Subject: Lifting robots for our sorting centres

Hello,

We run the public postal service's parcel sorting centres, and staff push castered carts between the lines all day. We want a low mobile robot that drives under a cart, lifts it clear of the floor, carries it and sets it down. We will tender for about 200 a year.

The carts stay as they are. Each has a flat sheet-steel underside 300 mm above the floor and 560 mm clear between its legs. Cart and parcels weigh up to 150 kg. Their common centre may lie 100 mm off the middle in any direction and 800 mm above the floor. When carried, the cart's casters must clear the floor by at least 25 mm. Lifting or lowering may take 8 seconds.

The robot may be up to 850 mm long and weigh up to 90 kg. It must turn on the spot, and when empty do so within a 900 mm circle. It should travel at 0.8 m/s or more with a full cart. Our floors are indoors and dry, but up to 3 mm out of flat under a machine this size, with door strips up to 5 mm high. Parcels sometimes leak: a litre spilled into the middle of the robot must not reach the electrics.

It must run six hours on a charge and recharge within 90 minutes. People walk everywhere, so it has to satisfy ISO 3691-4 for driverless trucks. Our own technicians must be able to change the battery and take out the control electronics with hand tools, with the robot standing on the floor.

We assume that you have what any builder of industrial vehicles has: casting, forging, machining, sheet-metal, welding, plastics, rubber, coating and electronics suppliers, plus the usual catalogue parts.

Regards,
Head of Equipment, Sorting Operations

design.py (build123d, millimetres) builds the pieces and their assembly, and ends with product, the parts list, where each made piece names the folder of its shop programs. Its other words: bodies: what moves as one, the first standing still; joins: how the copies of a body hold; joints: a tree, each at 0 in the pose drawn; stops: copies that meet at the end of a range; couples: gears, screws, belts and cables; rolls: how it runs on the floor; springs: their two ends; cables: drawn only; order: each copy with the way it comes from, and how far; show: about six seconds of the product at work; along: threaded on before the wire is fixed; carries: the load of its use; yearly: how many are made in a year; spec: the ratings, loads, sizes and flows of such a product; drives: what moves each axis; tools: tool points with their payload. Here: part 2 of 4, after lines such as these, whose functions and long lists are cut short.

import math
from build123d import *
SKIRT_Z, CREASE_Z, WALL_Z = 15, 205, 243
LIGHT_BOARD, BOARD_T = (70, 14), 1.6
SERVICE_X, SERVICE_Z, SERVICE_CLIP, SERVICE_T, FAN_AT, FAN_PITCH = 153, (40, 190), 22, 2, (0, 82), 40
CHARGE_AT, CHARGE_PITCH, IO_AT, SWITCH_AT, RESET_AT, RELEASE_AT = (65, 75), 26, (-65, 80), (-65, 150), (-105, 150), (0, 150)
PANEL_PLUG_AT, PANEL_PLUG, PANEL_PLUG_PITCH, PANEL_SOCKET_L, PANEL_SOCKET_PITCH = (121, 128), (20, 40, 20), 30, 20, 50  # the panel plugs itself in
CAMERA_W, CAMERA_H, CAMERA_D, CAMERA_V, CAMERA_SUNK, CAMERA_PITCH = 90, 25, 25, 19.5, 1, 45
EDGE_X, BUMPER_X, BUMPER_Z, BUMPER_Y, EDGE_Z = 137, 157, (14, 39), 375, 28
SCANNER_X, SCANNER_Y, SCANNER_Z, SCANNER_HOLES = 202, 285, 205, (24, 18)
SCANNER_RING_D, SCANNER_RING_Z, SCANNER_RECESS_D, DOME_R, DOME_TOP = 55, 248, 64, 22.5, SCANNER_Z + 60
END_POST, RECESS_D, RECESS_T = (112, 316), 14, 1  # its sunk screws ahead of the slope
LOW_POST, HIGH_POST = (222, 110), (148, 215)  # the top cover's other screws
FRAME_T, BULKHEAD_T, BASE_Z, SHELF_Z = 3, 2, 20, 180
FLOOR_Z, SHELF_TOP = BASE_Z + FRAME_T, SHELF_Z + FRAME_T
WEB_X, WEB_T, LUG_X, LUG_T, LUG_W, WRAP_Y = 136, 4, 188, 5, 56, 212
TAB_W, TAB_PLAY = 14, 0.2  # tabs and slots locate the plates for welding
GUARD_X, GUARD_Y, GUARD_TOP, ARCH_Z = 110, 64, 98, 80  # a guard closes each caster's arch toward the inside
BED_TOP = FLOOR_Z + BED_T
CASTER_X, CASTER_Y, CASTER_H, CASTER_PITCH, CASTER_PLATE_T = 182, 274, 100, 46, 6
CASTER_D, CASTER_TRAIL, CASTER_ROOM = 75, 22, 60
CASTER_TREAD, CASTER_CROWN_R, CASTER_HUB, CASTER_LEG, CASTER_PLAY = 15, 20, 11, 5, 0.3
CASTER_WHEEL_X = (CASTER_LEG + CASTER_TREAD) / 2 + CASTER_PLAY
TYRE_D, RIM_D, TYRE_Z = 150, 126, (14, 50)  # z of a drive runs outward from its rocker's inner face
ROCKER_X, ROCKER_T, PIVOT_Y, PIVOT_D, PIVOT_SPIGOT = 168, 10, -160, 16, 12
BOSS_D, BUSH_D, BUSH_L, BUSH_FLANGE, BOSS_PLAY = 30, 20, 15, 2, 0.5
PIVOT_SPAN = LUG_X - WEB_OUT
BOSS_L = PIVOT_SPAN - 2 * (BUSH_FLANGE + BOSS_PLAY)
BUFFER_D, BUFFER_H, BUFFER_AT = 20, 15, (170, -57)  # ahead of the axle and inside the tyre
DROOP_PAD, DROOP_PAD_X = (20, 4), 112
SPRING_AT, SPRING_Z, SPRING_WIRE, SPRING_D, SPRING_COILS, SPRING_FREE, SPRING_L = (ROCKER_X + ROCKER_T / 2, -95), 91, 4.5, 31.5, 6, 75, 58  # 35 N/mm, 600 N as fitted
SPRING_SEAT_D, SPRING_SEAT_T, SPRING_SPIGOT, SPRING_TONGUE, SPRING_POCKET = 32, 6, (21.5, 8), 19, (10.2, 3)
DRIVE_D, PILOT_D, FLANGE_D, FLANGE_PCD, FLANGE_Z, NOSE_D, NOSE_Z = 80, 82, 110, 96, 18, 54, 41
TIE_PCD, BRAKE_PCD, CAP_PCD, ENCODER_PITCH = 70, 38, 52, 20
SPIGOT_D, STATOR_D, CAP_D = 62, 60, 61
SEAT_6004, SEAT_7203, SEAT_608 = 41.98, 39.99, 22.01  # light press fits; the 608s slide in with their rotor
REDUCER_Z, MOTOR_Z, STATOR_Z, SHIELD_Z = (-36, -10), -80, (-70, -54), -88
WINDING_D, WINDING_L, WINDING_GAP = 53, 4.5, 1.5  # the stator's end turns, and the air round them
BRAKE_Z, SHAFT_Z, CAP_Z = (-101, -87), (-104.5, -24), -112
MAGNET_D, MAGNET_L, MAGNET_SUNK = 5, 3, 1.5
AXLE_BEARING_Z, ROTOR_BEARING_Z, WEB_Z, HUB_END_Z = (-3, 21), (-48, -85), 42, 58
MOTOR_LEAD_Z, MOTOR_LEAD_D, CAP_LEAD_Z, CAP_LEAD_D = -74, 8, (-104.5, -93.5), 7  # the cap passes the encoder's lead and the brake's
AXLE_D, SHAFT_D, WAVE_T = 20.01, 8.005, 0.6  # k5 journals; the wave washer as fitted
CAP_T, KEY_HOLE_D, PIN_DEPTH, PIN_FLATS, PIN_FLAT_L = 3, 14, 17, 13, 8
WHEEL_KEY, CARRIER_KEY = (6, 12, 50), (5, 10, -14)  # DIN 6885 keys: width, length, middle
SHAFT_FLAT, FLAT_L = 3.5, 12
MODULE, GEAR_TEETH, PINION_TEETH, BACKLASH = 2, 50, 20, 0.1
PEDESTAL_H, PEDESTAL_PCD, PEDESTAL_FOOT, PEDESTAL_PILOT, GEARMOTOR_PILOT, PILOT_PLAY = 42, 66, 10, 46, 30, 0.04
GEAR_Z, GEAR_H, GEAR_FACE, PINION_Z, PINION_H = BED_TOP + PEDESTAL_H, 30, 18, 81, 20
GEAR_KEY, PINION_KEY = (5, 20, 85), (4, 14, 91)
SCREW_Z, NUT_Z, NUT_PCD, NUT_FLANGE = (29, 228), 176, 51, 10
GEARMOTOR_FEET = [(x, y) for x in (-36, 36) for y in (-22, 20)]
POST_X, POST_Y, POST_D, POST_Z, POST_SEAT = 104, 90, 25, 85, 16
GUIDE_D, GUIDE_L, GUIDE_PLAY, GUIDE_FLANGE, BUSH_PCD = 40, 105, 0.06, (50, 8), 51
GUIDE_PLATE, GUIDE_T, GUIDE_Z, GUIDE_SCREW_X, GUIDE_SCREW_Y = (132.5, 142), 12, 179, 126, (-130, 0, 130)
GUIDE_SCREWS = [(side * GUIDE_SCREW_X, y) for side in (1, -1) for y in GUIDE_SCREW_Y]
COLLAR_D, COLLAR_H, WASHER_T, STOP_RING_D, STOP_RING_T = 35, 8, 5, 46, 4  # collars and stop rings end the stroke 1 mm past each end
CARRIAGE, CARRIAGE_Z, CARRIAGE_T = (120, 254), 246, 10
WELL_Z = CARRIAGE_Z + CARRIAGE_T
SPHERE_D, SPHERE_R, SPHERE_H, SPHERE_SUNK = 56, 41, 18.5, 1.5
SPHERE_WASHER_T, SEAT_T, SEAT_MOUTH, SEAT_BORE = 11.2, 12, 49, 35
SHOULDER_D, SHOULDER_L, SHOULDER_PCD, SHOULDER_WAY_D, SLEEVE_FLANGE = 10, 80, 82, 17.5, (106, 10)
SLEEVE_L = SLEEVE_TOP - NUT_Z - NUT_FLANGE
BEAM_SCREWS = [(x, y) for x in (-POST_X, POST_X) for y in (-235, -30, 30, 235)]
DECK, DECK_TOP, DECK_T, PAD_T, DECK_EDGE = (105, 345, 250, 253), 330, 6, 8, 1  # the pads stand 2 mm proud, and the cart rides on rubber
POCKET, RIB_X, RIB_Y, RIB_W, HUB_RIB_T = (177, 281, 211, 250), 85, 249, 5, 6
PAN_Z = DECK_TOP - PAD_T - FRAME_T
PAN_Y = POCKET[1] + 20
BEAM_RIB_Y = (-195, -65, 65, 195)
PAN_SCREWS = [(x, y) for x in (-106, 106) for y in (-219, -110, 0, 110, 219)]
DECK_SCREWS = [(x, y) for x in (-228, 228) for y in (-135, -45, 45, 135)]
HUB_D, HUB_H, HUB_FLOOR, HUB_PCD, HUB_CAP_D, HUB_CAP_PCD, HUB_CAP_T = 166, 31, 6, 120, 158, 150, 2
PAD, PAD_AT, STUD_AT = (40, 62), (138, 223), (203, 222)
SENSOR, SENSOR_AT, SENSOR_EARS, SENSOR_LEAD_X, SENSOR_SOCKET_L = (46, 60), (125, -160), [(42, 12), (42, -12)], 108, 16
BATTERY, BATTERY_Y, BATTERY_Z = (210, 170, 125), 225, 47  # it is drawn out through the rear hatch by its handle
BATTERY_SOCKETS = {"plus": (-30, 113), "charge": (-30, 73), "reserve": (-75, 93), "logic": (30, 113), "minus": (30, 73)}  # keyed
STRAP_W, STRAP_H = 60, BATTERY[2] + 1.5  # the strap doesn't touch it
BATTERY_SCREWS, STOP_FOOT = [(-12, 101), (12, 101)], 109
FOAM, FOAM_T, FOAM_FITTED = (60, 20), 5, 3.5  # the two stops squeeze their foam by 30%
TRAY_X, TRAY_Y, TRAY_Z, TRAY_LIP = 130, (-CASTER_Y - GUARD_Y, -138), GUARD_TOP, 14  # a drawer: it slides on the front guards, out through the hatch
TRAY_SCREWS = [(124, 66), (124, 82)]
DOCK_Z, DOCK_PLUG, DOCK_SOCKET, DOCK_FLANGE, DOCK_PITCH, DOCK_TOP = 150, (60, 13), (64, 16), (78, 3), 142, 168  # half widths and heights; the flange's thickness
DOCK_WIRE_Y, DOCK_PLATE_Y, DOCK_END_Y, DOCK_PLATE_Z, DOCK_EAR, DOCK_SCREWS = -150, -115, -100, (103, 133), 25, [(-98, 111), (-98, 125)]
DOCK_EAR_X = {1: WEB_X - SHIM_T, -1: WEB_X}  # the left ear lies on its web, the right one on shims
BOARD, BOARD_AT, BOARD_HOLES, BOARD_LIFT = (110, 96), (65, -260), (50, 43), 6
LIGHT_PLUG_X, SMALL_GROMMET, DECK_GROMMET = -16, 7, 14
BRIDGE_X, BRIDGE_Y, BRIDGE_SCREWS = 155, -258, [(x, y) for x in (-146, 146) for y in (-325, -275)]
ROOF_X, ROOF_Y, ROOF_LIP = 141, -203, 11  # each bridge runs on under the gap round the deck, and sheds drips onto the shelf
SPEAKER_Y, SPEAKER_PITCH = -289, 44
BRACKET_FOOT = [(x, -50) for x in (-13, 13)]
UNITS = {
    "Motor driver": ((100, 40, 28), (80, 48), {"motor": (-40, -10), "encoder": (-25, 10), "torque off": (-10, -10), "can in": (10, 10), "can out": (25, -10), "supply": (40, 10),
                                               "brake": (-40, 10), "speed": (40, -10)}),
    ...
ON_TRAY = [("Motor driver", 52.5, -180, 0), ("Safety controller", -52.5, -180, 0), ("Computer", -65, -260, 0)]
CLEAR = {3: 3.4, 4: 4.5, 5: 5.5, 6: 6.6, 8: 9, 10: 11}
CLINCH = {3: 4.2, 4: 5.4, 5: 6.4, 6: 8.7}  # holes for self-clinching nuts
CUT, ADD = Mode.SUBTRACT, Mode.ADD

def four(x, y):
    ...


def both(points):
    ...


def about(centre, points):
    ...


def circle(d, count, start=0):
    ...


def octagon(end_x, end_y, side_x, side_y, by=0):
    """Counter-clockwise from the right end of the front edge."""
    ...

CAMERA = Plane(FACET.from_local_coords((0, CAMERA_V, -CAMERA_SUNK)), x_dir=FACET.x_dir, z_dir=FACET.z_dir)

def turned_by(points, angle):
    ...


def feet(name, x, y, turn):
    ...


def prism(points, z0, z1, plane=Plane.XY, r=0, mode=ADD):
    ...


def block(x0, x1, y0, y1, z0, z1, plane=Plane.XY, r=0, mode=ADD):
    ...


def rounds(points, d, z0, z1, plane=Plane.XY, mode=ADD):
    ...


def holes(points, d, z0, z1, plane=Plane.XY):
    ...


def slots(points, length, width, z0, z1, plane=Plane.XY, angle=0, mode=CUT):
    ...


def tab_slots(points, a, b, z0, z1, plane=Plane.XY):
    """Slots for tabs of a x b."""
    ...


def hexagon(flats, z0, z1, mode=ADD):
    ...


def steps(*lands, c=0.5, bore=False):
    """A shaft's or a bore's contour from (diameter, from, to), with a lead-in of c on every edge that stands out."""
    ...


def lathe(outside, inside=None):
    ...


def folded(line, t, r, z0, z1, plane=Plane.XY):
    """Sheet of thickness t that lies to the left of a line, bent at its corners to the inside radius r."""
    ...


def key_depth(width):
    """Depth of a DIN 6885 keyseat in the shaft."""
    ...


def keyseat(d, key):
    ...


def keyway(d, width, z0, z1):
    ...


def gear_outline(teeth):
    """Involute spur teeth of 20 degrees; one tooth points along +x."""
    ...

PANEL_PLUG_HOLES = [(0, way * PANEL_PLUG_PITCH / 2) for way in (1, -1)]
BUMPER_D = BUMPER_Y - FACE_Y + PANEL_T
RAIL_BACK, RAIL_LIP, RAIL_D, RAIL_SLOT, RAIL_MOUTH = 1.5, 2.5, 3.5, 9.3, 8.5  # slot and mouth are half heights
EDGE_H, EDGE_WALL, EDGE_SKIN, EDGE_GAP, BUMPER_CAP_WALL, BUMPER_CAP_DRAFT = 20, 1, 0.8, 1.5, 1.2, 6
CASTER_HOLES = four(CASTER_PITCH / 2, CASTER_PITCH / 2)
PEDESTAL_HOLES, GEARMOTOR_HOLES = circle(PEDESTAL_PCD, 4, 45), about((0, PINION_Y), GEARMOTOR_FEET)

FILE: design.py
def make_wheel_spring():
    """Closed ends; as fitted, and without its coils"""
    with BuildPart() as spring:
        rounds([(0, 0)], SPRING_D, 0, SPRING_L)
        holes([(0, 0)], SPRING_D - 2 * SPRING_WIRE, 0, SPRING_L)
    return spring.part


def make_spring_washer():
    """Lies round the arm's tongue, under the spring."""
    with BuildPart() as washer:
        rounds([(0, 0)], SPRING_SEAT_D, 0, FRAME_T)
        tab_slots([(0, 0)], ROCKER_T + TAB_PLAY, SPRING_TONGUE + TAB_PLAY, 0, FRAME_T)
    return washer.part


SPRING_SEAT = (steps((SPRING_SPIGOT[0], -SPRING_SPIGOT[1], 0), (SPRING_SEAT_D, 0, SPRING_SEAT_T), c=0.8),)


def make_spring_seat():
    """The setting screw's tip stands in its pocket; backed off 15 mm, it leaves the spring slack."""
    with BuildPart() as seat:
        lathe(*SPRING_SEAT)
        holes([(0, 0)], SPRING_POCKET[0], SPRING_SEAT_T - SPRING_POCKET[1], SPRING_SEAT_T)
    return seat.part


ROCKER_BOSS = steps((BOSS_D, 0, BOSS_L)), steps((BUSH_D, 0, BOSS_L), bore=True)
PIN_END = PIVOT_SPAN + LUG_T + 1 + PIN_FLAT_L
PIVOT_PIN = (steps((PIVOT_SPIGOT - 0.03, 0.5 - WEB_T, 0), (PIVOT_D - 0.04, 0, PIN_END)),)


def make_rocker_boss():
    with BuildPart() as boss:
        lathe(*ROCKER_BOSS)
    return boss.part


def make_pivot_pin():
    """Its spigot sits in the web and its outer end in the lug; a spanner holds it by two flats."""
    with BuildPart() as pin:
        lathe(*PIVOT_PIN)
        holes([(0, 0)], 6, -WEB_T, 0.5 - WEB_T + PIN_DEPTH)
        for side in (1, -1):
            block(side * PIN_FLATS / 2, side * PIVOT_D, -PIVOT_D, PIVOT_D, PIN_END - PIN_FLAT_L, PIN_END, mode=CUT)
    return pin.part


# ================================================================ wheel drive
TIE_HOLES, BRAKE_HOLES, CAP_HOLES = circle(TIE_PCD, 4, 45), circle(BRAKE_PCD, 3, 60), circle(CAP_PCD, 3, 60)  # the leads leave along +x, between them
ENCODER_HOLES = [(0, -ENCODER_PITCH / 2), (0, ENCODER_PITCH / 2)]
AXLE_HOUSING = (steps((DRIVE_D, REDUCER_Z[1], 0), (PILOT_D, 0, ROCKER_T), (FLANGE_D, ROCKER_T, FLANGE_Z), (NOSE_D, FLANGE_Z, NOSE_Z)),
                steps((SPIGOT_D, REDUCER_Z[1], -6), (SEAT_6004, -6, AXLE_BEARING_Z[0] + 12), (36, AXLE_BEARING_Z[0] + 12, AXLE_BEARING_Z[1]), (SEAT_6004, AXLE_BEARING_Z[1], NOSE_Z), bore=True))
AXLE = (steps((16, -20, -7), (26, -7, AXLE_BEARING_Z[0]), (AXLE_D, AXLE_BEARING_Z[0], HUB_END_Z - 0.5)),)
AXLE_SPACER = steps((26, 0, 12), c=0.3), steps((20.2, 0, 12), c=0.3, bore=True)
SEAL_SLEEVE = steps((28, 0, WEB_Z - AXLE_BEARING_Z[1] - 12), c=0.8), steps((20.05, 0, WEB_Z - AXLE_BEARING_Z[1] - 12), c=0.3, bore=True)
MOTOR_HOUSING = (steps((DRIVE_D, MOTOR_Z, REDUCER_Z[0])),
                 steps((STATOR_D, MOTOR_Z, STATOR_Z[1]), (WINDING_D + 2 * WINDING_GAP, STATOR_Z[1], ROTOR_BEARING_Z[0]), (SEAT_608, ROTOR_BEARING_Z[0], ROTOR_BEARING_Z[0] + 7),
                       (18, ROTOR_BEARING_Z[0] + 7, REDUCER_Z[0] - 3), (SPIGOT_D, REDUCER_Z[0] - 3, REDUCER_Z[0]), bore=True))
END_SHIELD = (steps((DRIVE_D, SHIELD_Z, MOTOR_Z), (STATOR_D - 0.05, MOTOR_Z, MOTOR_Z + 2)),
              steps((CAP_D + 0.1, SHIELD_Z, BRAKE_Z[1]), (18, BRAKE_Z[1], ROTOR_BEARING_Z[1] - WAVE_T),
                    (SEAT_608, ROTOR_BEARING_Z[1] - WAVE_T, MOTOR_Z + 2), c=0.3, bore=True))
ROTOR_SHAFT = (steps((SHAFT_D, SHAFT_Z[0], MOTOR_Z + 2), (12, MOTOR_Z + 2, STATOR_Z[1]), (15, STATOR_Z[1], STATOR_Z[1] + 4), (12, STATOR_Z[1] + 4, ROTOR_BEARING_Z[0]),
                     (SHAFT_D, ROTOR_BEARING_Z[0], SHAFT_Z[1]), c=0.3),)
MOTOR_CAP = steps((CAP_D, CAP_Z, BRAKE_Z[1]), c=0.3), steps((12, CAP_Z, CAP_Z + CAP_T), (CAP_D - 5, CAP_Z + CAP_T, BRAKE_Z[1]), c=0.3, bore=True)
WHEEL = steps((RIM_D, *TYRE_Z), (40, TYRE_Z[1], HUB_END_Z)), steps((RIM_D - 10, TYRE_Z[0], WEB_Z), (20.04, WEB_Z, HUB_END_Z), bore=True)
END_WASHER = steps((30, 0, WASHER_T)), steps((CLEAR[8], 0, WASHER_T), c=0.3, bore=True)
WHEEL_HOLES = circle(FLANGE_PCD, 6, 30)
TIE_DEPTH, AXLE_DEPTH, MAGNET_SEAT = 15, 19, MAGNET_D + 0.05


def make_axle_housing():
    """Seats for two 6004 bearings and a 28 x 42 x 7 lip seal."""
    with BuildPart() as housing:
        lathe(*AXLE_HOUSING)
        holes(WHEEL_HOLES, CLEAR[6], ROCKER_T, FLANGE_Z)
        holes(TIE_HOLES, 4, REDUCER_Z[1], REDUCER_Z[1] + TIE_DEPTH)
    return housing.part


def make_axle():
    with BuildPart() as axle:
        lathe(*AXLE)
        holes([(0, 0)], 8, HUB_END_Z - 0.5 - AXLE_DEPTH, HUB_END_Z)
        keyseat(20, WHEEL_KEY)
        keyseat(16, CARRIER_KEY)
    return axle.part


def make_axle_spacer():
    with BuildPart() as spacer:
        lathe(*AXLE_SPACER)
    return spacer.part


def make_seal_sleeve():
    with BuildPart() as sleeve:
        lathe(*SEAL_SLEEVE)
    return sleeve.part


def make_motor_housing():
    """Seats for the stator, whose iron stops on a shoulder with its end turns clear, and a 608 bearing."""
    with BuildPart() as housing:
        lathe(*MOTOR_HOUSING)
        holes(TIE_HOLES, CLEAR[4], MOTOR_Z, REDUCER_Z[0])
        holes([(0, MOTOR_LEAD_Z)], MOTOR_LEAD_D, 20, DRIVE_D, Plane.YZ)
    return housing.part


def make_end_shield():
    """Its 608 bearing floats against a wave washer."""
    with BuildPart() as shield:
        lathe(*END_SHIELD)
        holes(TIE_HOLES, CLEAR[4], SHIELD_Z, MOTOR_Z)
        holes(BRAKE_HOLES + CAP_HOLES, 3, SHIELD_Z, MOTOR_Z + 2)
    return shield.part


def make_rotor_shaft():
    """A flat at each end drives the sun and the brake's hub; a pocket centres the encoder's magnet."""
    with BuildPart() as shaft:
        lathe(*ROTOR_SHAFT)
        holes([(0, 0)], MAGNET_SEAT, SHAFT_Z[0], SHAFT_Z[0] + MAGNET_SUNK)
        block(SHAFT_FLAT, 5, -5, 5, SHAFT_Z[0], SHAFT_Z[0] + FLAT_L, mode=CUT)
        block(SHAFT_FLAT, 5, -5, 5, SHAFT_Z[1] - FLAT_L, SHAFT_Z[1], mode=CUT)
    return shaft.part


def make_motor_cap():
    with BuildPart() as cap:
        lathe(*MOTOR_CAP)
        holes(CAP_HOLES + ENCODER_HOLES, CLEAR[3], CAP_Z, CAP_Z + CAP_T)
        holes([(0, z) for z in CAP_LEAD_Z], CAP_LEAD_D, 20, DRIVE_D, Plane.YZ)
    return cap.part


def make_wheel():
    with BuildPart() as wheel:
        lathe(*WHEEL)
        keyway(20, WHEEL_KEY[0], WEB_Z, HUB_END_Z)
        holes(WHEEL_HOLES, KEY_HOLE_D, WEB_Z, TYRE_Z[1])  # a key reaches the drive's screws through these
    return wheel.part


def make_tyre():
    with BuildPart() as tyre:
        rounds([(0, 0)], TYRE_D, *TYRE_Z)
        fillet(tyre.edges().filter_by(GeomType.CIRCLE), 4)
        holes([(0, 0)], RIM_D, *TYRE_Z)
    return tyre.part


def make_end_washer():
    """Clamps a wheel on its axle."""
    with BuildPart() as washer:
        lathe(*END_WASHER)
    return washer.part


# ================================================================ lift
NUT_HOLES = [p for k, p in enumerate(circle(NUT_PCD, 8)) if k % 4 != 2]  # DIN 69051, hole pattern 1
BUSH_HOLES, SHOULDER_HOLES, HUB_HOLES = circle(BUSH_PCD, 4, 45), circle(SHOULDER_PCD, 2), circle(HUB_PCD, 4, 45)
SENSOR_LEADS = both([(SENSOR_LEAD_X, SENSOR_AT[1])])
PEDESTAL = (steps((PEDESTAL_PILOT - PILOT_PLAY, -3, 0), (78, 0, PEDESTAL_FOOT), (52, PEDESTAL_FOOT, PEDESTAL_H)),
            steps((SEAT_7203, -3, PEDESTAL_H - 22), (35, PEDESTAL_H - 22, PEDESTAL_H - 12), (SEAT_7203, PEDESTAL_H - 12, PEDESTAL_H), bore=True))
SCREW_SPACER = steps((23, 0, 10), c=0.3), steps((17.2, 0, 10), c=0.3, bore=True)
GEAR_BLANK = steps((24, 0, 2), (40, 2, GEAR_H - GEAR_FACE), (MODULE * (GEAR_TEETH + 2), GEAR_H - GEAR_FACE, GEAR_H)), steps((17.02, 0, GEAR_H), bore=True)
PINION_BLANK = steps((MODULE * (PINION_TEETH + 2), 0, PINION_H)), steps((12.02, 0, PINION_H), bore=True)
NUT_SLEEVE = (steps((62, 0, SLEEVE_L - SLEEVE_FLANGE[1]), (SLEEVE_FLANGE[0], SLEEVE_L - SLEEVE_FLANGE[1], SLEEVE_L)),
              steps((40.1, 0, SLEEVE_L - SPHERE_SUNK), (SPHERE_D + 0.2, SLEEVE_L - SPHERE_SUNK, SLEEVE_L), bore=True))
POST_L, POST_SPIGOT = CARRIAGE_Z - STOP_RING_T - POST_Z, STOP_RING_T + 6
GUIDE_POST = (steps((POST_D, 0, POST_L), (POST_SEAT - 0.03, POST_L, POST_L + POST_SPIGOT)),)
POST_COLLAR = steps((COLLAR_D, 0, COLLAR_H)), [(CLEAR[8], 0), (CLEAR[8], COLLAR_H - 4.5), (CLEAR[8] + 9, COLLAR_H)]
SLEEVE_DEPTH, POST_THREADS = 19, {1: (10, 26), -1: (8, 18)}  # a post's upper and lower thread: size and depth


def make_pedestal():
    """Seats for two 7203 bearings; its screws come from under the robot."""
    with BuildPart() as pedestal:
        lathe(*PEDESTAL)
        holes(PEDESTAL_HOLES, 5, 0, PEDESTAL_FOOT)
    return pedestal.part


def make_screw_spacer():
    with BuildPart() as spacer:
        lathe(*SCREW_SPACER)
    return spacer.part


def make_lift_gear():
    with BuildPart() as gear:
        lathe(*GEAR_BLANK)
        extrude(gear_outline(GEAR_TEETH), amount=GEAR_H, mode=Mode.INTERSECT)
        keyway(17, GEAR_KEY[0], 0, GEAR_H)
    return gear.part


def make_lift_pinion():
    with BuildPart() as pinion:
        lathe(*PINION_BLANK)
        extrude(gear_outline(PINION_TEETH), amount=PINION_H, mode=Mode.INTERSECT)
        keyway(12, PINION_KEY[0], 0, PINION_H)
    return pinion.part


def make_nut_sleeve():
    """Takes a ball nut of 40 mm with six M6 on 51 mm, and the spherical washer in its top. The shoulder screws pass its flange, heads and all."""
    with BuildPart() as sleeve:
        lathe(*NUT_SLEEVE)
        holes(NUT_HOLES, 6, 0, SLEEVE_DEPTH)
        holes(SHOULDER_HOLES, SHOULDER_WAY_D, SLEEVE_L - SLEEVE_FLANGE[1], SLEEVE_L)
    return sleeve.part


def make_guide_post():
    top, (upper, upper_depth), (lower, lower_depth) = POST_L + POST_SPIGOT, *POST_THREADS.values()
    with BuildPart() as post:
        lathe(*GUIDE_POST)
        holes([(0, 0)], lower, 0, lower_depth)
        holes([(0, 0)], upper, top - upper_depth, top)
    return post.part


def make_post_collar():
    """The upper stop, against the guide bush, and the limit switches' target."""
    with BuildPart() as collar:
        lathe(*POST_COLLAR)
    return collar.part


def make_stop_ring():
    """Ground on both faces, it squares its post. It is also the lower stop: it lands on the guide plate before the deck meets the top cover."""
    with BuildPart() as ring:
        rounds([(0, 0)], STOP_RING_D, 0, STOP_RING_T)
        holes([(0, 0)], POST_SEAT + 0.3, 0, STOP_RING_T)
    return ring.part


def make_guide_plate():
    """Carries the four guide bushes, which are set on their posts before they are tightened, and ties the webs together."""
    x, y = GUIDE_PLATE
    with BuildPart() as plate:
        block(-x, x, -y, y, 0, GUIDE_T, r=5)
        block(-90, 90, -57, 57, 0, GUIDE_T, r=35, mode=CUT)
        holes(four(POST_X, POST_Y), GUIDE_D + 0.6, 0, GUIDE_T)
        holes([p for post in four(POST_X, POST_Y) for p in about(post, BUSH_HOLES)], 5, 0, GUIDE_T)
        holes(GUIDE_SCREWS, CLEAR[6], 0, GUIDE_T)
    return plate.part


def make_carriage():
    x, y = CARRIAGE
    with BuildPart() as plate:
        block(-x, x, -y, y, 0, CARRIAGE_T, r=5)
        holes([(0, 0)], 35, 0, CARRIAGE_T)
        holes(SHOULDER_HOLES, 8, 0, CARRIAGE_T)
        holes(BEAM_SCREWS, CLEAR[6], 0, CARRIAGE_T)
        holes(HUB_HOLES, 6, 0, CARRIAGE_T)
        holes(four(POST_X, POST_Y), POST_SEAT, 0, CARRIAGE_T)
        slots(both([(x, SENSOR_AT[1])]), 2 * (x - SENSOR_LEAD_X) + DECK_GROMMET + 4, DECK_GROMMET + 4, 0, CARRIAGE_T)
    return plate.part


# ================================================================ deck
WELL_H = PAN_Z - WELL_Z
HUB = steps((HUB_D, 0, HUB_H), c=0.8), steps((96, 0, HUB_FLOOR), (HUB_CAP_PCD - 8, HUB_FLOOR, HUB_H - HUB_CAP_T), (HUB_CAP_D + 0.4, HUB_H - HUB_CAP_T, HUB_H), bore=True)
HUB_CAP_HOLES, HUB_DEPTH = circle(HUB_CAP_PCD, 4, 45), 9
POST_WAY_D, PLUG_WAY_D = 17, 12  # pass a post's screw, and a cart sensor's M8 socket
STUD = steps((14, 0, DECK_T), c=1), [(CLEAR[3], 0), (CLEAR[3], DECK_T - 1.7), (6.8, DECK_T)]

def make_deck_beam():
    with BuildPart() as beam:
        folded([(CARRIAGE[0], WELL_H), (RIB_X, WELL_H), (RIB_X, 0), (CARRIAGE[0], 0)], FRAME_T, FRAME_T, -RIB_Y, RIB_Y, Plane.XZ)
        holes([p for p in BEAM_SCREWS if p[0] > 0], CLINCH[6], 0, FRAME_T)
        holes([(POST_X, way * POST_Y) for way in (1, -1)], CLEAR[10], 0, FRAME_T)
        holes([(POST_X, way * POST_Y) for way in (1, -1)], POST_WAY_D, WELL_H - FRAME_T, WELL_H)
        tab_slots([(CARRIAGE[0], y) for y in BEAM_RIB_Y], 2 * FRAME_T, FRAME_T, WELL_H - FRAME_T, WELL_H)
        holes([p for p in PAN_SCREWS if p[0] > 0], CLINCH[5], WELL_H - FRAME_T, WELL_H)
        holes([(SENSOR_LEAD_X, way * SENSOR_AT[1]) for way in (1, -1)], DECK_GROMMET, 0, FRAME_T)
        holes([(SENSOR_LEAD_X, way * SENSOR_AT[1]) for way in (1, -1)], PLUG_WAY_D, WELL_H - FRAME_T, WELL_H)
    return beam.part


def make_beam_rib():
    """Props the beam's upper flange; it ends flush with the flanges, so that nothing but upright edges passes the top cover."""
    web, edge, low, high, clip = RIB_X + FRAME_T, CARRIAGE[0], FRAME_T, WELL_H - FRAME_T, 4
    with BuildPart() as rib:
        prism([(web, low + clip), (web + clip, low), (edge, low), (edge, WELL_H), (edge - FRAME_T, WELL_H), (edge - FRAME_T, high), (web + clip, high), (web, high - clip)],
              -FRAME_T / 2, FRAME_T / 2, Plane.XZ)
    return rib.part


def make_well_end():
    """Covers the beams' ends, bends and all, and is welded tight to them: the well holds 1.8 litres of what a load leaks."""
    with BuildPart() as plate:
        block(-CARRIAGE[0], CARRIAGE[0], 0, WELL_H, RIB_Y, RIB_Y + FRAME_T, Plane.XZ)
    return plate.part


def make_hub_rib():
    with BuildPart() as rib:
        prism([(-RIB_Y, 0), (-HUB_D / 2 - 1, 0), (-HUB_D / 2 - 1, 8), (10 - RIB_Y, WELL_H), (-RIB_Y, WELL_H)], -HUB_RIB_T / 2, HUB_RIB_T / 2, Plane.YZ)
    return rib.part


def make_hub():
    """Covers the end of the ball screw, which stands up into it when the deck is down; the screw is greased under its cap."""
    with BuildPart() as hub:
        lathe(*HUB)
        holes(HUB_HOLES, CLEAR[6], 0, HUB_FLOOR)
        holes(HUB_CAP_HOLES, 3, HUB_H - HUB_CAP_T - HUB_DEPTH, HUB_H)
    return hub.part


def make_hub_cap():
    with BuildPart() as cap:
        rounds([(0, 0)], HUB_CAP_D, 0, HUB_CAP_T)
        holes(HUB_CAP_HOLES, CLEAR[3], 0, HUB_CAP_T)
    return cap.part


def make_deck_pan():
    """Flat underneath. Lowered, it stands 23 mm over the cover's flange and 3 mm over its raised middle, with only the deck's own weight behind it."""
    (x0, y0), (x1, y1) = octagon(*DECK, 12)[:2]
    with BuildPart() as pan:
        prism(octagon(x0 - (x1 - x0) / (y1 - y0) * (PAN_Y + y0), PAN_Y, x1, -y1), 0, FRAME_T, r=5)
        block(-RIB_X, RIB_X, -RIB_Y, RIB_Y, 0, FRAME_T, r=3, mode=CUT)
        holes(PAN_SCREWS, CLEAR[5], 0, FRAME_T)
        holes(DECK_SCREWS, CLEAR[4], 0, FRAME_T)
        holes(four(*STUD_AT) + both(about(SENSOR_AT, SENSOR_EARS)), 3, 0, FRAME_T)
        holes(four(*HIGH_POST), 9, 0, FRAME_T)  # under the pads: room for the top cover's screws
        holes(SENSOR_LEADS, CLEAR[8], 0, FRAME_T)  # leaves a land for the sealant under each sensor
    return pan.part


def make_deck():
    """A rim and ribs round seven openings; lowered, its cut corners stay 7 mm over the scanners' domes."""
    end_x, end_y, side_x, side_y = POCKET
    rib = RIB_X + RIB_W
    with BuildPart() as deck:
        prism(octagon(*DECK), 0, DECK_T, r=5)
        block(-RIB_X, RIB_X, -RIB_Y, RIB_Y, 0, DECK_T, r=3.5, mode=CUT)
        for side in (1, -1):
            prism([(side * x, side * y) for x, y in ((rib, -end_y), (end_x, -end_y), (side_x, -side_y), (side_x, side_y), (end_x, end_y), (rib, end_y))], 0, DECK_T, r=3.5, mode=CUT)
            for end in (1, -1):
                block(side * RIB_W / 2, side * RIB_X, end * (RIB_Y + RIB_W), end * end_y, 0, DECK_T, r=3.5, mode=CUT)
        chamfer(deck.edges().group_by(Axis.Z)[-1], DECK_EDGE)
        holes(DECK_SCREWS, 4, 0, DECK_T)
    return deck.part


def make_deck_pad():
    with BuildPart() as pad:
        block(-PAD[0] / 2, PAD[0] / 2, -PAD[1] / 2, PAD[1] / 2, 0, PAD_T, r=2)
    return pad.part


def make_deck_stud():
    with BuildPart() as stud:
        lathe(*STUD)
    return stud.part


# ================================================================ trays and brackets
def make_battery_tray():
    """A plinth, level with the rear hatch; z = 0 is its top."""
    x, leg = BATTERY[0] / 2, FLOOR_Z - BATTERY_Z
    with BuildPart() as tray:
        folded([(x, leg), (x, 0), (-x, 0), (-x, leg)], BULKHEAD_T, BULKHEAD_T, -STOP_FOOT, STOP_FOOT, Plane.XZ)
        holes(BATTERY_SCREWS + turned_by(BATTERY_SCREWS, 180), CLINCH[5], -BULKHEAD_T, 0)
    return tray.part


def make_battery_strap():
    x, leg = BATTERY[0] / 2 + 1, FLOOR_Z - BATTERY_Z
    with BuildPart() as strap:
        folded([(-x, leg), (-x, STRAP_H), (x, STRAP_H), (x, leg)], BULKHEAD_T, BULKHEAD_T, -STRAP_W / 2, STRAP_W / 2, Plane.XZ)
    return strap.part


def make_battery_pad():
    with BuildPart() as pad:
        block(-FOAM[0] / 2, FOAM[0] / 2, -FOAM[1] / 2, FOAM[1] / 2, 0, FOAM_T, r=3)
    return pad.part


def make_battery_stop():
    """Is pushed up to the battery in its slots; with the rear one off, nothing grips the pack."""
    face = BATTERY[1] / 2 + FOAM_FITTED
    with BuildPart() as stop:
        folded([(face, 30), (face, 0), (STOP_FOOT, 0)], BULKHEAD_T, BULKHEAD_T, -40, 40, Plane.YZ)
        slots(BATTERY_SCREWS, 9, CLEAR[5], 0, BULKHEAD_T, angle=90)
    return stop.part


DOCK_HOLES = both([(DOCK_PITCH / 2, DOCK_Z)])


def dock_window(half, d, z, y0, y1):
    """The opening for one half of the drawer's connector, and its two screw holes."""
    block(-half[0] - 0.5, half[0] + 0.5, y0, y1, z - half[1] - 0.5, z + half[1] + 0.5, mode=CUT)
    holes([(x, z) for x, _ in DOCK_HOLES], d, -y1, -y0, Plane.XZ)


def make_dock_plate():
    """Spans the webs behind the drawer, and carries its socket."""
    (low, high), y, t = DOCK_PLATE_Z, DOCK_PLATE_Y, FRAME_T
    left, right = -DOCK_EAR_X[-1], DOCK_EAR_X[1]
    with BuildPart() as plate:
        folded([(left, y + DOCK_EAR), (left, y), (right, y), (right, y + DOCK_EAR)], t, t, low, high)
        block(-DOCK_FLANGE[0], DOCK_FLANGE[0], y, y + t, high, DOCK_TOP + 2)
        dock_window(DOCK_SOCKET, 4, DOCK_Z, y, y + t)
        holes(DOCK_SCREWS, CLEAR[4], -WEB_X, WEB_X, Plane.YZ)
    return plate.part


def make_electronics_tray():
    """Its front lip is the grip, and ends in two ears that are screwed to the wheel guards. Its back wall carries the plug."""
    (front, rear), t = TRAY_Y, BULKHEAD_T
    with BuildPart() as tray:
        folded([(front, -TRAY_LIP), (front, 0), (rear, 0), (rear, TRAY_LIP)], t, t, -TRAY_X, TRAY_X, Plane.YZ)
        for side in (1, -1):
            block(side * GUARD_X, side * TRAY_X, front - t, front, TRAY_SCREWS[0][1] - 7 - TRAY_Z, -TRAY_LIP)
        block(-DOCK_FLANGE[0] - 2, DOCK_FLANGE[0] + 2, rear - t, rear, TRAY_LIP, DOCK_TOP - TRAY_Z)
        dock_window(DOCK_PLUG, CLINCH[4], DOCK_Z - TRAY_Z, rear - t, rear)
        holes(both([(x, z - TRAY_Z) for x, z in TRAY_SCREWS]), CLEAR[4], -front, t - front, Plane.XZ)
        holes([p for unit in ON_TRAY for p in feet(*unit)], CLINCH[3], 0, t)
        holes(about(BOARD_AT, four(*BOARD_HOLES)), 4.2, 0, t)
    return tray.part


def make_control_board():
    with BuildPart() as board:
        block(-BOARD[0] / 2, BOARD[0] / 2, -BOARD[1] / 2, BOARD[1] / 2, 0, BOARD_T)
        holes(four(*BOARD_HOLES), 3.2, 0, BOARD_T)
    return board.part


SPEAKER_HOLES = about((0, SPEAKER_Y), four(SPEAKER_PITCH / 2, SPEAKER_PITCH / 2))
CAMERA_HOLES = [(-CAMERA_PITCH / 2, 0), (CAMERA_PITCH / 2, 0)]


def make_camera_bridge():
    """Spans the shelf, and roofs the electronics or the battery; its tab holds a depth camera square to the facet."""
    back, up = CAMERA.from_local_coords((0, 12, -CAMERA_D)), CAMERA.y_dir
    root = back.Y - up.Y / up.Z * (back.Z - SHELF_TOP)
    with BuildPart() as bridge:
        folded([(back.Y, back.Z), (root, SHELF_TOP), (BRIDGE_Y, SHELF_TOP)], BULKHEAD_T, BULKHEAD_T, -35, 35, Plane.YZ)
        block(-BRIDGE_X, BRIDGE_X, root + 6.5, BRIDGE_Y, SHELF_TOP, SHELF_TOP + BULKHEAD_T, r=3)
        folded([(BRIDGE_Y, SHELF_TOP), (ROOF_Y, SHELF_TOP), (ROOF_Y, SHELF_TOP + ROOF_LIP)], BULKHEAD_T, BULKHEAD_T, -ROOF_X, ROOF_X, Plane.YZ)
        holes(CAMERA_HOLES, CLEAR[3], -CAMERA_D - 3, -CAMERA_D + 1, CAMERA)
        holes(BRIDGE_SCREWS, CLEAR[3], SHELF_TOP, SHELF_TOP + BULKHEAD_T)
        holes(SPEAKER_HOLES, CLINCH[3], SHELF_TOP, SHELF_TOP + BULKHEAD_T)
        holes([(0, SPEAKER_Y)], 40, SHELF_TOP, SHELF_TOP + BULKHEAD_T)
        holes(both([(END_POST[0], -END_POST[1])]), 12, SHELF_TOP, SHELF_TOP + BULKHEAD_T)
    return bridge.part


def make_scanner_bracket():
    """Its +y faces the chamfer; the scanner has four M3 at 48 x 36."""
    h = SCANNER_Z - SHELF_TOP
    with BuildPart() as bracket:
        folded([(-59, 0), (-35, 0), (-35, h - FRAME_T), (24, h - FRAME_T)], FRAME_T, FRAME_T, -30, 30, Plane.YZ)
        holes(four(*SCANNER_HOLES), CLEAR[3], h - FRAME_T, h)
        holes(BRACKET_FOOT, CLEAR[3], 0, FRAME_T)
    return bracket.part


# ================================================================ bought parts, drawn simply
AXIS = [(0, 0)]
HEADS = {"Cap": ("ISO4762", {3: (5.5, 3, 2.5), 4: (7, 4, 3), 5: (8.5, 5, 4), 6: (10, 6, 5), 8: (13, 8, 6), 10: (16, 10, 8)}),
         "Button": ("ISO7380", {3: (5.7, 1.65, 2), 4: (7.6, 2.2, 2.5), 5: (9.5, 2.75, 3), 6: (10.5, 3.3, 4)}),
         "Countersunk": ("ISO10642", {3: (6.72, 1.86, 2), 8: (17.92, 4.96, 5)})}


def make_screw(kind, m, length):
    d, k, key = HEADS[kind][1][m]
    head = {"Cap": [(m, 0), (d, 0), (d, 0.9 * k), (0.9 * d, k)], "Countersunk": [(m, -k), (d, 0)],
            "Button": [(m, 0), (d, 0), (d, 0.15 * k), (0.9 * d, 0.4 * k), (0.7 * d, 0.75 * k), (1.25 * key, k)]}[kind]
    with BuildPart() as screw:
        lathe([(0.8 * m, -length), (m, 0.1 * m - length), *head])
        hexagon(key, head[-1][1] - 0.55 * k, head[-1][1], CUT)
    return screw.part


def make_low_screw():
    """M4 x 6 with a head of 0.9 mm: the robot's sides stay smooth between a cart's legs, and it lies under a contact edge."""
    with BuildPart() as screw:
        lathe([(3.2, -6), (4, -5.6), (4, 0), (8, 0), (8, 0.6), (7.4, 0.9)])
        hexagon(2, -0.6, 0.9, CUT)
    return screw.part


def make_shoulder_screw():
    """ISO 7379; z = 0 is the foot of its shoulder."""
    with BuildPart() as screw:
        lathe([(6.4, -13), (8, -12.2), (8, 0), (SHOULDER_D, 0), (SHOULDER_D, SHOULDER_L), (16, SHOULDER_L), (16, SHOULDER_L + 6.4), (14.8, SHOULDER_L + 7)])
        hexagon(5, SHOULDER_L + 2.5, SHOULDER_L + 7, CUT)
    return screw.part


SPHERE_Z = SPHERE_WASHER_T - math.sqrt(SPHERE_R ** 2 - 15.5 ** 2)  # the centre of the washer's sphere, under its flat face


def make_spherical_washer():
    with BuildPart() as washer:
        rounds(AXIS, SPHERE_D, 0, SPHERE_H)
        with Locations((0, 0, SPHERE_Z)):
            Sphere(SPHERE_R, mode=Mode.INTERSECT)
        holes(AXIS, 31, 0, SPHERE_H)
    return washer.part


def make_conical_seat():
    """Its 120 degree cone lies on the sphere; z = 0 is the washer's flat face."""
    cone = lambda d: (d, SPHERE_H - SEAT_T + (SEAT_MOUTH - d) / 2 * math.tan(math.pi / 6))
    with BuildPart() as seat:
        lathe([(SPHERE_D, SPHERE_H - SEAT_T), (SPHERE_D, SPHERE_H)], [cone(SEAT_MOUTH), cone(SEAT_BORE), (SEAT_BORE, SPHERE_H)])
    return seat.part


def make_stator():
    with BuildPart() as stator:
        rounds(AXIS, STATOR_D - 0.04, *STATOR_Z)
        rounds(AXIS, WINDING_D, STATOR_Z[0] - WINDING_L, STATOR_Z[1] + WINDING_L)
        holes(AXIS, 34, MOTOR_Z, 0)
    return stator.part


def make_ring(bore, d, z0, z1):
    """A bearing's ring, a washer, a seal, a standoff, a magnet or a motor's rotor; balls, lips and waves are left out"""
    with BuildPart() as ring:
        rounds(AXIS, d, z0, z1)
        if bore:
            holes(AXIS, bore, z0, z1)
    return ring.part


def make_nut(m, flats, h):
    with BuildPart() as nut:
        hexagon(flats, 0, h)
        holes(AXIS, m, 0, h)
    return nut.part


def make_clinch_nut(m):
    d, h = {3: (6.3, 1.5), 4: (7.9, 2), 5: (8.7, 2), 6: (11, 4)}[m]
    with BuildPart() as nut:
        lathe([(CLINCH[m], -0.9), (CLINCH[m], 0), (d, 0), (d, h)], [(m, -0.9), (m, h)])
    return nut.part


def make_spacer(m, flats, length):
    with BuildPart() as spacer:
        hexagon(flats, 0, length)
        rounds(AXIS, m, -5, 0)
        holes(AXIS, m, length - 10, length)
    return spacer.part


def make_key(d, key):
    width, length, z = key
    floor = d / 2 - key_depth(width)
    with BuildPart() as piece:
        slots([(0, z)], length, width, floor, floor + width, Plane.YZ, 90, ADD)
    return piece.part


def flatted_bore(z0, z1):
    with BuildSketch(Plane.XY.offset(z0)) as outline:
        Circle(4.02)
        with Locations((SHAFT_FLAT + 2.02, 0)):
            Rectangle(4, 10, mode=CUT)
    extrude(outline.sketch, amount=z1 - z0, mode=CUT)


def make_reducer_ring():
    with BuildPart() as ring:
        lathe(steps((SPIGOT_D - 0.05, REDUCER_Z[0] - 2.5, REDUCER_Z[0]), (DRIVE_D, *REDUCER_Z), (SPIGOT_D - 0.05, REDUCER_Z[1], REDUCER_Z[1] + 2.5)),
              [(52, REDUCER_Z[0] - 2.5), (52, REDUCER_Z[1] + 2.5)])
        holes(TIE_HOLES, CLEAR[4], *REDUCER_Z)
    return ring.part


def make_reducer_carrier():
    with BuildPart() as carrier:
        rounds(AXIS, 51.6, REDUCER_Z[0] + 1, -7)
        holes(AXIS, 16.04, -20.5, -7)
        keyway(16, CARRIER_KEY[0], -20.5, -7)
        holes(AXIS, 12.4, REDUCER_Z[0], SHAFT_Z[1] + 1)
    return carrier.part


def make_reducer_sun():
    with BuildPart() as sun:
        lathe(steps((12, SHAFT_Z[1] - FLAT_L, SHAFT_Z[1]), c=0.8))
        flatted_bore(SHAFT_Z[1] - FLAT_L, SHAFT_Z[1])
    return sun.part


def make_brake():
    with BuildPart() as brake:
        lathe(steps((46, *BRAKE_Z)), [(20, z) for z in BRAKE_Z])
        holes(BRAKE_HOLES, CLEAR[3], *BRAKE_Z)
    return brake.part


def make_brake_hub():
    with BuildPart() as hub:
        rounds(AXIS, 19.6, BRAKE_Z[0] + 1, SHAFT_Z[0] + FLAT_L)
        flatted_bore(BRAKE_Z[0], SHAFT_Z[0] + FLAT_L)
    return hub.part


def make_encoder():
    with BuildPart() as encoder:
        rounds(AXIS, 28, CAP_Z + 3, CAP_Z + 6.5)
        block(10, 16, -5, 5, CAP_Z + 3, CAP_Z + 10)
        holes(AXIS, 9, CAP_Z + 5, CAP_Z + 7)
        holes(ENCODER_HOLES, 3, CAP_Z, CAP_Z + 7)
    return encoder.part


def make_pivot_bush():
    with BuildPart() as bush:
        lathe([(BUSH_D - 0.6, -BUSH_L), (BUSH_D + 0.05, 0.3 - BUSH_L), (BUSH_D + 0.05, 0), (26, 0), (26, BUSH_FLANGE)], [(PIVOT_D, -BUSH_L), (PIVOT_D, BUSH_FLANGE)])
    return bush.part


def make_buffer():
    with BuildPart() as buffer:
        rounds(AXIS, BUFFER_D, -BUFFER_H, 0)
        rounds(AXIS, 6, 0, 8)
    return buffer.part


def make_droop_pad():
    d, h = DROOP_PAD
    with BuildPart() as pad:
        lathe([(d - 0.8 * h, -h), (d, 0)])
    return pad.part


def make_caster_mount():
    with BuildPart() as mount:
        block(-30, 30, -30, 30, CASTER_H - 3, CASTER_H, r=6)
        rounds(AXIS, 46, CASTER_H - 9, CASTER_H - 3)
        rounds(AXIS, 14, CASTER_H - 15, CASTER_H - 9)
        holes(CASTER_HOLES, CLEAR[6], CASTER_H - 3, CASTER_H)
    return mount.part


def make_caster_fork():
    """One leg stands between the two wheels; each runs between a shoulder and a head of the axle."""
    axle, end, land = CASTER_D / 2, CASTER_WHEEL_X + CASTER_TREAD / 2, CASTER_HUB / 2 + 0.2
    with BuildPart() as fork:
        rounds(AXIS, 48, CASTER_H - 16, CASTER_H - 9.1)
        prism([(-17, CASTER_H - 14), (CASTER_TRAIL - 9, axle - 8), (CASTER_TRAIL + 10, axle - 8), (17, CASTER_H - 14)], -CASTER_LEG / 2, CASTER_LEG / 2, Plane.YZ, r=2)
        rounds([(CASTER_TRAIL, axle)], 10, -end, end, Plane.YZ)
        for x0, x1 in ((-end, -CASTER_WHEEL_X - land), (land - CASTER_WHEEL_X, CASTER_WHEEL_X - land), (CASTER_WHEEL_X + land, end)):
            rounds([(CASTER_TRAIL, axle)], 14, x0, x1, Plane.YZ)
        holes(AXIS, 14.1, CASTER_H - 15.1, CASTER_H)
    return fork.part


def make_caster_wheel():
    half = CASTER_TREAD / 2
    rim = CASTER_D / 2 - CASTER_CROWN_R + math.sqrt(CASTER_CROWN_R ** 2 - half ** 2)
    with BuildPart() as wheel:
        with BuildSketch() as section:
            with BuildLine():
                Polyline((-half, rim), (-half, 0), (half, 0), (half, rim))
                ThreePointArc((half, rim), (0, CASTER_D / 2), (-half, rim))
            make_face()
        revolve(section.sketch, Axis.X)
        holes(AXIS, 10.1, -half, half, Plane.YZ)
        for x0, x1 in ((-half, -CASTER_HUB / 2), (CASTER_HUB / 2, half)):
            holes(AXIS, 16, x0, x1, Plane.YZ)
    return wheel.part


def make_ball_screw():
    """25 x 5, its end machined for two 7203 bearings, an M17 x 1 nut and the gear's key."""
    with BuildPart() as screw:
        lathe(steps((17, SCREW_Z[0], GEAR_Z + GEAR_H), (25, GEAR_Z + GEAR_H, SCREW_Z[1])))
        keyseat(17, GEAR_KEY)
    return screw.part


def make_ball_nut():
    with BuildPart() as nut:
        lathe(steps((62, 0, NUT_FLANGE), (40, NUT_FLANGE, 51)), [(25.1, 0), (25.1, 51)])
        block(-35, 35, -24, 24, 0, 51, mode=Mode.INTERSECT)
        holes(NUT_HOLES, CLEAR[6], 0, NUT_FLANGE)
    return nut.part


def make_lock_nut():
    with BuildPart() as nut:
        lathe([(28, -1.4), (28, 3.8), (24, 5)], [(17, -1.4), (17, 5)])
        for x, y in circle(28, 4):
            block(x - 2, x + 2, y - 2, y + 2, -1.4, 5, mode=CUT)
    return nut.part


def make_gearmotor():
    """Worm box, motor, brake and encoder; z = 0 is its foot."""
    motor = Plane.XZ
    with BuildPart() as case:
        block(-30, 30, -30, 28, 0, 50, r=5)
        for x, y in GEARMOTOR_FEET:
            block(x / 2, x * 1.15, y - 7, y + 7, 0, 6, r=3)
        block(-17, 37, 1, 55, 30, 38, motor, r=6)
        rounds([(10, 28)], 54, 38, 112, motor)
        rounds([(10, 28)], 48, 112, 142, motor)
        rounds([(10, 28)], 40, 142, 160, motor)
        block(-7, 27, -57, -43, 45, 60)
        lathe(steps((GEARMOTOR_PILOT - PILOT_PLAY, -3, 1)))
        holes(GEARMOTOR_FEET, CLEAR[5], 0, 6)
        holes(AXIS, 16.1, 20, 50)
    return case.part


def make_gearmotor_shaft():
    top = PINION_Z + PINION_H - 0.5
    with BuildPart() as shaft:
        lathe(steps((16, BED_TOP + 20.1, PINION_Z), (12, PINION_Z, top)))
        keyseat(12, PINION_KEY)
        holes(AXIS, 5, top - 12, top)
    return shaft.part


def make_guide_bush():
    """Its pilot stands up through the guide plate; z = 0 is the flange's seat."""
    foot, (side, t) = POST_Z + 1 - GUIDE_Z, GUIDE_FLANGE
    with BuildPart() as bush:
        lathe(steps((GUIDE_D, foot, foot + GUIDE_L)), steps((POST_D + GUIDE_PLAY, foot, foot + GUIDE_L), bore=True))
        block(-side / 2, side / 2, -side / 2, side / 2, -t, 0, r=5)
        holes(AXIS, POST_D + GUIDE_PLAY, -t, 0)
        holes(BUSH_HOLES, CLEAR[5], -t, 0)
        holes(BUSH_HOLES, 9.5, -t, -3)
    return bush.part


def make_limit_switch():
    with BuildPart() as switch:
        rounds(AXIS, 8, 0, 30)
        rounds(AXIS, 6, 30, 34)
    return switch.part


def make_unit(name):
    (length, width, height), _, sockets = UNITS[name]
    with BuildPart() as unit:
        block(-length / 2, length / 2, -width / 2 - 8, width / 2 + 8, 0, 3, r=2)
        block(-length / 2, length / 2, -width / 2, width / 2, 3, height, r=2)
        for x, y in sockets.values():
            block(x - 5, x + 5, y - 5, y + 5, height, height + 5)
        holes(feet(name, 0, 0, 0), CLEAR[3], 0, 3)
    return unit.part


def make_battery():
    x, y, h = BATTERY[0] / 2, BATTERY[1] / 2, BATTERY[2]
    with BuildPart() as battery:
        block(-x, x, -y, y, 0, h, r=8)
        chamfer(battery.edges().filter_by(Plane.XY), 2)
        for u, z in BATTERY_SOCKETS.values():
            block(u - 10, u + 10, y, y + 18, z - 8, z + 8)
        block(-55, 55, y - 10, y + 32, 38, 48, r=8)  # the handle
        block(-47, 47, y, y + 25, 38, 48, r=3, mode=CUT)
    return battery.part


def make_scanner():
    top = WALL_Z - 1 - SCANNER_Z
    with BuildPart() as body:
        block(-32.5, 32.5, -32.5, 32.5, 0, top, r=6)
        lathe([(SCANNER_RING_D, top), (SCANNER_RING_D, SCANNER_RING_Z - SCANNER_Z - 1), (SCANNER_RING_D - 2, SCANNER_RING_Z - SCANNER_Z)])
        rounds([(0, 16), (0, 29)], 12, 32, 42, Plane.XZ)  # the upper port links a front scanner to a rear one
        holes(four(*SCANNER_HOLES), 3, 0, 6)
    return body.part


def make_scanner_dome():
    with BuildPart() as dome:
        with Locations((0, 0, DOME_TOP - DOME_R - SCANNER_RING_Z)):
            Sphere(DOME_R)
        split(bisect_by=Plane.XY)
    return dome.part


def make_camera():
    with BuildPart() as body:
        slots(AXIS, CAMERA_W, CAMERA_H, -CAMERA_D, 0, mode=ADD)
        chamfer(body.edges().group_by(Axis.Z)[-1], 0.8)
        slots(AXIS, CAMERA_W - 4, CAMERA_H - 6, -1.5, 0)
        holes(CAMERA_HOLES, 3, -CAMERA_D, 5 - CAMERA_D)
    return body.part


def make_camera_glass():
    with BuildPart() as glass:
        slots(AXIS, CAMERA_W - 4, CAMERA_H - 6, -1.5, 0, mode=ADD)
        holes([(x, 0) for x in (-29, -12, 14, 30)], 7, -0.3, 0)
    return glass.part


def make_contact_edge():
    """A thin-walled hollow profile with the switching chamber in its nose. It clips into the rail from the front, its lead first."""
    floor, chamber, neck = RAIL_LIP + EDGE_SKIN, BUMPER_D - EDGE_WALL - EDGE_GAP, RAIL_MOUTH - 1
    foot = [(5, RAIL_LIP), (5, RAIL_BACK + 0.1), (RAIL_MOUTH, RAIL_BACK + 0.1), (RAIL_SLOT - 0.2, RAIL_LIP), (neck, RAIL_LIP), (neck, RAIL_D + 2)]
    along = lambda low, high, half, r, mode: block(EDGE_Z - half, EDGE_Z + half, low, high, -EDGE_X, EDGE_X, Plane.YZ, r, mode)
    with BuildPart() as edge:
        along(RAIL_D + 0.3, BUMPER_D, EDGE_H / 2, 4.5, ADD)
        prism(about((EDGE_Z, 0), foot + [(-v, depth) for v, depth in foot[::-1]]), -EDGE_X, EDGE_X, Plane.YZ)
        along(RAIL_D + 0.3 + EDGE_WALL, chamber - EDGE_SKIN, EDGE_H / 2 - EDGE_WALL, 3, CUT)
        along(floor, RAIL_D + 3, neck - EDGE_WALL, 0, CUT)
        along(chamber, chamber + EDGE_GAP, 6, 0.5, CUT)
    return edge.part


def make_drawer_plug():
    """z = 0 is the floor, as for its socket. Its leads leave at the front."""
    (x, h), (flange, t), wall = DOCK_PLUG, DOCK_FLANGE, TRAY_Y[1]
    with BuildPart() as plug:
        block(-x, x, DOCK_Z - h, DOCK_Z + h, -wall - 14, -DOCK_WIRE_Y, Plane.XZ, r=2)
        block(-flange, flange, DOCK_Z - h - 3, DOCK_Z + h + 3, -wall - t, -wall, Plane.XZ, r=3)
        holes(DOCK_HOLES, CLEAR[4], -wall - t, -wall, Plane.XZ)
    return plug.part


def make_drawer_socket():
    """Its insert floats in the hood, whose sides, bottom and back take the leads."""
    (x, h), (flange, t), mouth = DOCK_SOCKET, DOCK_FLANGE, TRAY_Y[1] + DOCK_FLANGE[1] + 0.5
    with BuildPart() as socket:
        block(-x, x, DOCK_Z - h, DOCK_Z + h, -DOCK_END_Y, -mouth, Plane.XZ, r=2)
        block(-flange, flange, DOCK_Z - h - 2, DOCK_Z + h + 2, -DOCK_PLATE_Y, t - DOCK_PLATE_Y, Plane.XZ, r=3)
        block(-DOCK_PLUG[0] - 0.3, DOCK_PLUG[0] + 0.3, DOCK_Z - DOCK_PLUG[1] - 0.3, DOCK_Z + DOCK_PLUG[1] + 0.3, -mouth - 11, -mouth, Plane.XZ, r=2, mode=CUT)
        holes(DOCK_HOLES, CLEAR[4], -DOCK_PLATE_Y, t - DOCK_PLATE_Y, Plane.XZ)
    return socket.part


def make_panel_plug():
    """z = 0 is the panel's inner face."""
    w, h, depth = PANEL_PLUG
    with BuildPart() as plug:
        block(-w / 2, w / 2, -h / 2, h / 2, -depth, 0, r=2)
        block(2 - w / 2, w / 2 - 2, 3 - h / 2, h / 2 - 3, -depth - 9, -depth, r=2)
        holes(PANEL_PLUG_HOLES, 3, -7, 0)
    return plug.part


def make_panel_socket():
    """Lies like its plug; its insert floats, and two ears hold it to the web."""
    (w, h, depth), web = PANEL_PLUG, WEB_X - PANEL_PLUG_AT[0]
    back = -depth - PANEL_SOCKET_L
    with BuildPart() as socket:
        block(-w / 2 - 1, web, -h / 2, h / 2, back, -depth - 0.3, r=1)
        block(web - 3, web, -PANEL_SOCKET_PITCH / 2 - 4, PANEL_SOCKET_PITCH / 2 + 4, back + 4, -depth - 4)
        block(1.7 - w / 2, w / 2 - 1.7, 2.7 - h / 2, h / 2 - 2.7, -depth - 9.5, -depth, r=2, mode=CUT)
        holes([(way * PANEL_SOCKET_PITCH / 2, back + PANEL_SOCKET_L / 2) for way in (1, -1)], CLEAR[3], web - 3, web, Plane.YZ)
    return socket.part


def make_cart_sensor():
    x, y = SENSOR[0] / 2, SENSOR[1] / 2
    with BuildPart() as sensor:
        block(-x, x, -y, y, 0, DECK_T, r=2)
        chamfer(sensor.edges().group_by(Axis.Z)[-1], 0.8)
        block(x - 1, SENSOR_EARS[0][0] + 6, -18, 18, 0, 2, r=3)
        holes(SENSOR_EARS, CLEAR[3], 0, 2)
        rounds([(SENSOR_LEAD_X - SENSOR_AT[0], 0)], 8, -SENSOR_SOCKET_L, 0)  # its M8 socket, plugged from the beam's open side with the deck up
    return sensor.part


def make_speaker():
    with BuildPart() as speaker:
        block(-25, 25, -25, 25, 0, 2, r=3)
        lathe([(38, -14), (38, 2), (48, 2), (48, 6), (44, 6), (14, 2.5)])
        holes(four(SPEAKER_PITCH / 2, SPEAKER_PITCH / 2), CLEAR[3], 0, 2)
    return speaker.part


def make_fan():
    with BuildPart() as fan:
        block(-25, 25, -25, 25, -15, 0, r=4)
        holes(AXIS, 47, -15, 0)
        rounds(AXIS, 22, -15, -1)
        for x, y in circle(46, 4, 45):
            prism([(-y / 20, x / 20), (y / 20, -x / 20), (1.05 * x + y / 20, 1.05 * y - x / 20), (1.05 * x - y / 20, 1.05 * y + x / 20)], -15, -12)
        holes(four(FAN_PITCH / 2, FAN_PITCH / 2), CLEAR[3], -15, 0)
    return fan.part


def make_charge_socket():
    with BuildPart() as socket:
        block(-17, 17, -17, 17, -6, 0, r=3)
        rounds(AXIS, 24, -16, 4)
        holes(AXIS, 19, -10, 4)
        rounds([(-4, 0), (4, 0)], 3.5, -10, 0)
        holes(four(CHARGE_PITCH / 2, CHARGE_PITCH / 2), CLEAR[3], -6, 0)
    return socket.part


def make_io_socket():
    with BuildPart() as socket:
        hexagon(17, 0, 3)
        rounds(AXIS, 12, -13, 0)
        holes(AXIS, 9, -5, 3)
    return socket.part


def make_power_switch():
    with BuildPart() as switch:
        block(-10.5, 10.5, -7.5, 7.5, 0, 2)
        block(-9.5, 9.5, -6.35, 6.35, -11, 0)
        block(-3.9, 3.9, -2.4, 2.4, -17.1, -11)
        prism([(-8.3, 2), (8.3, 2), (8.3, 5.1), (-8.3, 3.1)], -5, 5, Plane.XZ)
    return switch.part


def make_stop_button():
    with BuildPart() as button:
        lathe([(15, -22), (15, -12), (16, -12), (16, 0), (22, 0), (22, 4), (14, 4), (14, 10), (29, 11), (29, 16), (24, 19.5), (10, 20.5)])
    return button.part

def make_panel_switch(keyed):
    """A flat button, or a key switch."""
    with BuildPart() as switch:
        lathe([(15, -22), (15, -12), (16, -12), (16, 0), (20, 0), (20, 1), (17, 2.5)])
        if keyed:
            block(-1, 1, -4, 4, -6, 3, mode=CUT)
        else:
            holes(AXIS, 12, 2, 3)
    return switch.part


def make_antenna():
    with BuildPart() as antenna:
        block(-25, 25, -8, 8, -1, 0, r=2)
    return antenna.part


def make_lead_bush():
    with BuildPart() as bush:
        lathe([(MOTOR_LEAD_D - 0.5, -9), (MOTOR_LEAD_D + 0.2, -8), (MOTOR_LEAD_D + 0.2, 0), (11, 0), (11, 1.5)], [(6.1, -9), (6.1, 1.5)])
    return bush.part


def make_grommet(hole, bore, wall):
    with BuildPart() as grommet:
        lathe([(hole, -1.5), (hole + 2, 0), (hole, 0), (hole, wall), (hole + 4, wall), (hole + 4, wall + 1.5)], [(bore, -1.5), (bore, wall + 1.5)])
    return grommet.part


# ================================================================ where each copy stands, in the order of assembly
PLACES, BODIES, JOINS, SCREWS = {}, {"frame": []}, [], {}
UP, DOWN, HOME, OVER = (0, 0, 1), (0, 0, -1), Location(), Rot(180, 0, 0)
ENDS = {-1: HOME, 1: Rot(0, 0, 180)}  # the front's pieces, turned to serve at the rear
SIDES = {1: "right", -1: "left"}
LOCK_T, THICK_T = {5: 1.8, 8: 2.5}, {6: 3, 10: 4}  # wedge-locking pairs; DIN 7349 washers


def fit(piece, *places, body="frame"):
    """Stands copies of a piece on a body, and gives their names."""
    there = PLACES.setdefault(piece, [])
    names = [f"{piece}-{len(there) + k + 1}" for k in range(len(places))]
    there += places
    BODIES.setdefault(body, []).extend(names)
    return names


def put(names, way=None, travel=400):
    return {"put": names, "from": [round(v, 4) for v in way], "travel": travel} if way else {"put": names}


def steer(names, *path):
    return {"put": names, "path": [[round(v, 2) for v in move] for move in path]}


def bench(name, parts, way, travel=400):
    """A group that is built aside and then brought in."""
    return [{"group": name, "steps": parts}, put(["@" + name], way, travel)]


def join(first, second, how):
    JOINS.extend([a, b, how] for a in first for b in second)


def axis_of(place):
    return Plane(place).z_dir


def at(points, z, frame=HOME, turn=HOME):
    return [frame * Pos(x, y, z) * turn for x, y in points]


def screws(kind, m, length, places, body="frame", travel=400):
    name = f"{kind} screw M{m}x{length}"
    SCREWS[name] = kind, m, length
    return put(fit(name, *places, body=body), axis_of(places[0]), travel)


def locked(m, length, places, body="frame", travel=400):
    """Cap screws on wedge-locking washers, where something turns or reverses. The other screws of frame, drives and lift take threadlocker."""
    washers = put(fit(f"Lock washer M{m}", *places, body=body), axis_of(places[0]), travel)
    return [washers, screws("Cap", m, length, [place * Pos(0, 0, LOCK_T[m]) for place in places], body, travel)]
